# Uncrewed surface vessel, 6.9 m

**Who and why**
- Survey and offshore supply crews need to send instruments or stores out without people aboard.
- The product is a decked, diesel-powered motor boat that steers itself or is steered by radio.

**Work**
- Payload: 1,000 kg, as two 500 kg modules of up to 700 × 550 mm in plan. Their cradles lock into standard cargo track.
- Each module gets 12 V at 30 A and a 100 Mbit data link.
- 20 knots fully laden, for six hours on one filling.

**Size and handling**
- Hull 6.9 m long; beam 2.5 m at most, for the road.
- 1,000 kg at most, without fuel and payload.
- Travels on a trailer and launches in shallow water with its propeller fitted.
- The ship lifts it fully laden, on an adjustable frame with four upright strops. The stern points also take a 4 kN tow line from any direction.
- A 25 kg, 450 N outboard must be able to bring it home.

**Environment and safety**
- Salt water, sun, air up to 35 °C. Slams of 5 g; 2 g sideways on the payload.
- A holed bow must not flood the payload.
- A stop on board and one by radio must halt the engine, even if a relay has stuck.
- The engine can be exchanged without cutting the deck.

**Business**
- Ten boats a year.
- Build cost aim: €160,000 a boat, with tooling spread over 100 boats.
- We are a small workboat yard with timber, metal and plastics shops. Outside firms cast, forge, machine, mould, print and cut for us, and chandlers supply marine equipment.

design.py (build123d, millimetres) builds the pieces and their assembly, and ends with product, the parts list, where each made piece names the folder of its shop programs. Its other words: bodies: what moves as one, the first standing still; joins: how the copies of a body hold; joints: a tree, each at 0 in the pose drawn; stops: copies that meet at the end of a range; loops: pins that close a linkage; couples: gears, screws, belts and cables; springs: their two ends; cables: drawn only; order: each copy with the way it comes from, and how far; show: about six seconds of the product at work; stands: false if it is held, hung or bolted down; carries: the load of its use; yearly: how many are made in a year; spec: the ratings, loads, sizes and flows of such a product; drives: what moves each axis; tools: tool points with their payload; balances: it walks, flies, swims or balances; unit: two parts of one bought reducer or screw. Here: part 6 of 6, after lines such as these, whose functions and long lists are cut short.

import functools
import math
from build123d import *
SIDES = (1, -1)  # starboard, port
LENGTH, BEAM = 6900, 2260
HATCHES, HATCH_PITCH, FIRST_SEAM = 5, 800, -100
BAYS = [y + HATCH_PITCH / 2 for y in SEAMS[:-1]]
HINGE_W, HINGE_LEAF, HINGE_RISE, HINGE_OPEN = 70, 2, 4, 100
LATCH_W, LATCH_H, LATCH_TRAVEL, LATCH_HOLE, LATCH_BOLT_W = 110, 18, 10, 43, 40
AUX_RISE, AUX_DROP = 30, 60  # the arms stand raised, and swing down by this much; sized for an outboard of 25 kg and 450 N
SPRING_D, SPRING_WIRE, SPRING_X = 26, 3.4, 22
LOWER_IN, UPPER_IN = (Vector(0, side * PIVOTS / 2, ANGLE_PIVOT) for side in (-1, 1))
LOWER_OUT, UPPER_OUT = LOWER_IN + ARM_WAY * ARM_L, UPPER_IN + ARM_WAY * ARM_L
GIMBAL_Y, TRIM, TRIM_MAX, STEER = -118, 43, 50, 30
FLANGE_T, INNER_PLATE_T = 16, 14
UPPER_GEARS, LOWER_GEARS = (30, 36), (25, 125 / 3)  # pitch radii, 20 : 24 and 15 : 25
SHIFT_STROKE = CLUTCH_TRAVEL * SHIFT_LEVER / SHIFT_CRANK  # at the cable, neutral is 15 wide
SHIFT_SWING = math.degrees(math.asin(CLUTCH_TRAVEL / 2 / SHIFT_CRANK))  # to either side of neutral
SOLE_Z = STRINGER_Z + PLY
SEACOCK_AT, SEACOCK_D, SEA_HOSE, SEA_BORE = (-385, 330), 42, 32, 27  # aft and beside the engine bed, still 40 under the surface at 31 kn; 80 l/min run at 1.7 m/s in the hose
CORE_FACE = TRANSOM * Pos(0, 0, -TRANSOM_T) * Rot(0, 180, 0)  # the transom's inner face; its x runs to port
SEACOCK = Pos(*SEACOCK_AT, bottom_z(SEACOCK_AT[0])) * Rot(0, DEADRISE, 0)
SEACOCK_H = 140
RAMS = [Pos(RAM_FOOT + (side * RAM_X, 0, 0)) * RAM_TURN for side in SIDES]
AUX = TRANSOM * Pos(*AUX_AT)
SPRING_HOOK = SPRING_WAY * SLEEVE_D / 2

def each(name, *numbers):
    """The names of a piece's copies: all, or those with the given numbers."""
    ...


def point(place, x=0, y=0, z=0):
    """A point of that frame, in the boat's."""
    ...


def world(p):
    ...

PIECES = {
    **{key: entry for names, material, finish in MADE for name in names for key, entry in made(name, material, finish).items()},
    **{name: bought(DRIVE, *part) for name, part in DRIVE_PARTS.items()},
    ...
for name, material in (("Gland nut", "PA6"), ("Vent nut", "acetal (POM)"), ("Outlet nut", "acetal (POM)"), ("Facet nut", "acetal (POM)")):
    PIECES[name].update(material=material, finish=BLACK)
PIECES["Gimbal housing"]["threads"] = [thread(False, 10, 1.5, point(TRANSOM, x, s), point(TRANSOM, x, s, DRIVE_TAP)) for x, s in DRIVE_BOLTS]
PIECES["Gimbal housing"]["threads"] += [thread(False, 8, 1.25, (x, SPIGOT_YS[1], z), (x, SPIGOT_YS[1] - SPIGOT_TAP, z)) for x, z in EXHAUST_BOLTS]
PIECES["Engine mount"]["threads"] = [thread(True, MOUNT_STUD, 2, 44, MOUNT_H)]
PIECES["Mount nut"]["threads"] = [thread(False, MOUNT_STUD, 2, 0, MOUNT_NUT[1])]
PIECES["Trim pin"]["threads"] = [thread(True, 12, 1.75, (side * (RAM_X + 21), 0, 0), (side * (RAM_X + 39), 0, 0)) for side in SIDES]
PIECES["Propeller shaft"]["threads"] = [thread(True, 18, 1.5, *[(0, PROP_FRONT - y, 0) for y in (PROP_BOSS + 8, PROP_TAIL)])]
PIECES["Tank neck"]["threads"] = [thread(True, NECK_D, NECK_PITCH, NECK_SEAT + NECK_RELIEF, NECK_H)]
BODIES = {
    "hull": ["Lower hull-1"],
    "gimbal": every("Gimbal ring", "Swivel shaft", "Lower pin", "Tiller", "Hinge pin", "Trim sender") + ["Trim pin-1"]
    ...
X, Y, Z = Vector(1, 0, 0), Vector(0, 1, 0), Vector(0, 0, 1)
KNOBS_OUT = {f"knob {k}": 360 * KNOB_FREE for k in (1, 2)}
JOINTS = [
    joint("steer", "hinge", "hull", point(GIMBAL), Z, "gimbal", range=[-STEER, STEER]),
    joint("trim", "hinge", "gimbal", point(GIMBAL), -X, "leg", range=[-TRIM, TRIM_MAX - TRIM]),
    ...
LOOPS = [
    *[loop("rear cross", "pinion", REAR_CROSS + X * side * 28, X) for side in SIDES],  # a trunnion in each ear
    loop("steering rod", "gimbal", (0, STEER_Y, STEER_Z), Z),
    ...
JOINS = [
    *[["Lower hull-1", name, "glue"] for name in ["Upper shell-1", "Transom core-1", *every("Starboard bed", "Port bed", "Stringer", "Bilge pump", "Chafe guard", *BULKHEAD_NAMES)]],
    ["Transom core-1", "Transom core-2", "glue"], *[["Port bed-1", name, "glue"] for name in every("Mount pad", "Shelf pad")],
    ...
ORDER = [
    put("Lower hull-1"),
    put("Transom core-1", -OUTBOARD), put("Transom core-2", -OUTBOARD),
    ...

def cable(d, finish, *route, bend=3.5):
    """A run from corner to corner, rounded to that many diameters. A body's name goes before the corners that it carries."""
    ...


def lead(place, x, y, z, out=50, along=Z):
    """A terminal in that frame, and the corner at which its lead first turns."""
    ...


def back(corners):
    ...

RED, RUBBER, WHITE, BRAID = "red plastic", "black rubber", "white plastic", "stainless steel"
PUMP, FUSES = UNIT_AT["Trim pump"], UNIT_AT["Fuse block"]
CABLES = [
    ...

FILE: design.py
    # trim oil: from the pump to the transom assembly, and from there in two braided loops to each cylinder
    *[cable(9, RUBBER, *lead(PUMP, 50, 0, 66 + 18 * k, 110, X), *back(lead(CORE_FACE, -100 + 15 * k, -110 - 30 * k, INNER_PLATE_T, 54 + 18 * k))) for k in (0, 1)],
    *[cable(9, BRAID, (side * (78 + 3 * k), 18, -206 + 11 * k), (side * (250 - 12 * k), -4 - 8 * k, -198 + 11 * k), f"trim cylinder {n}", point(ram, side * (128 - 12 * k), -8 - 12 * k, 38),
            point(ram, side * 10, -40 - 14 * k, 24), bend=5) for n, (side, ram) in enumerate(zip(SIDES, RAMS), 1) for k in (0, 1)],
]

product = {
    "name": "Uncrewed surface vessel, 6.9 m",
    "yearly": 10,
    "pieces": PIECES,
    "bodies": BODIES,
    "joins": JOINS,
    "joints": JOINTS,
    "loops": LOOPS,
    "couples": [
        {"follows": "vertical shaft", "drive": "pinion", "ratio": UPPER_GEARS[0] / UPPER_GEARS[1], "between": ["Upper gear-1", "Upper pinion-1"], "unit": True},
        {"follows": "ahead gear", "drive": "vertical shaft", "ratio": LOWER_GEARS[0] / LOWER_GEARS[1], "between": ["Ahead gear-1", "Lower pinion-1"], "unit": True},
        {"follows": "propeller", "drive": "ahead gear", "ratio": 1, "between": ["Propeller shaft-1", "Ahead gear-1"], "unit": True},
        {"follows": "astern gear", "drive": "vertical shaft", "ratio": -LOWER_GEARS[0] / LOWER_GEARS[1], "between": ["Astern gear-1", "Lower pinion-1"], "unit": True},
        {"follows": "shift shaft", "drive": "shift", "ratio": 2 * SHIFT_SWING / SHIFT_STROKE, "cable": True},
        {"follows": "clutch", "drive": "shift spool", "ratio": 1, "between": ["Dog clutch-1", "Shift spool-1"], "unit": True},
    ],
    "stops": [
        *[{"joint": f"hatch {k + 1}", "at": HINGE_OPEN, "between": [f"Strut rod-{k + 1}", f"Strut tube-{k + 1}"]} for k in range(HATCHES)],
        *[{"joint": "bracket", "at": at, "between": ["Stay rod-1", "Bracket lever-1"]} for at in (0, AUX_DROP)],
    ],
    "drives": [
        {"joint": "crankshaft", "by": ["Engine block-1", "Crankshaft-1"], "rated": 260, "peak": 305, "speed": 24000},  # turns the propeller at half its speed
        {"joint": "steer", "by": ["Steering actuator-1", "Steering rod-1"], "rated": 620, "peak": 930, "speed": 12, "brake": True},
        {"joint": "trim", "by": ["Trim cylinder-1", "Trim rod-1"], "rated": 3000, "peak": 5000, "speed": 5, "brake": True},  # both cylinders push, fed by the one pump
        {"joint": "shift", "by": ["Shift actuator-1", "Shift rod-1"], "rated": 250, "peak": 400, "speed": 30, "brake": True},
    ],
    "tools": [{"on": "Sole-1", "at": world((0, BAYS[3], SOLE_Z)), "payload_kg": 1000}],  # shared by both soles, in whose rails its cradles lock
    "springs": [{"copy": f"Bracket spring-{k}", "from": ["hull", world(point(AUX, *(UPPER_IN + SPRING_HOOK + X * side * SPRING_X)))],
                 "to": ["carrier", world(point(AUX, *(LOWER_OUT - SPRING_HOOK + X * side * SPRING_X)))]} for k, side in zip((1, 2), SIDES)],
    "cables": CABLES,
    "order": ORDER,
    "show": [
        {"move": {"trim": -TRIM, "steer": 0, "crankshaft": 0}, "seconds": 1.4},
        {"move": {"trim": -TRIM, "crankshaft": -1440, "steer": STEER}, "seconds": 1.2, "steady": True},
        {"move": {"trim": -TRIM, "crankshaft": -3600, "steer": -STEER}, "seconds": 1.8, "steady": True},
        {"move": {"trim": -TRIM, "crankshaft": -5040, "steer": 0}, "seconds": 1.2, "steady": True},
        {"move": {"trim": 0, "steer": 0, "crankshaft": -5040, "shift": SHIFT_STROKE / 2, **KNOBS_OUT, **{f"latch {k + 1}": LATCH_TRAVEL for k in range(HATCHES)}}, "seconds": 1},
        {"move": {"bracket": AUX_DROP, **{f"hatch {k + 1}": HINGE_OPEN for k in range(HATCHES)}}, "seconds": 1.4},
    ],
    "balances": True,  # it floats: the water stands at the crank line on the transom, and at 10 degrees of heel the righting arm is 140 to 240 mm
    "stands": False,
    "carries": [{"on": each("Sole"), "newtons": 9810}],
    "spec": {"size": [BEAM, None, None], "grams": 900000, "volts": 12,
             "flows": [{"of": "sea water", "in": world(point(SEACOCK)), "out": world(point(SEACOCK, 0, 0, SEACOCK_H)), "bore": SEA_BORE - 1}]},
}
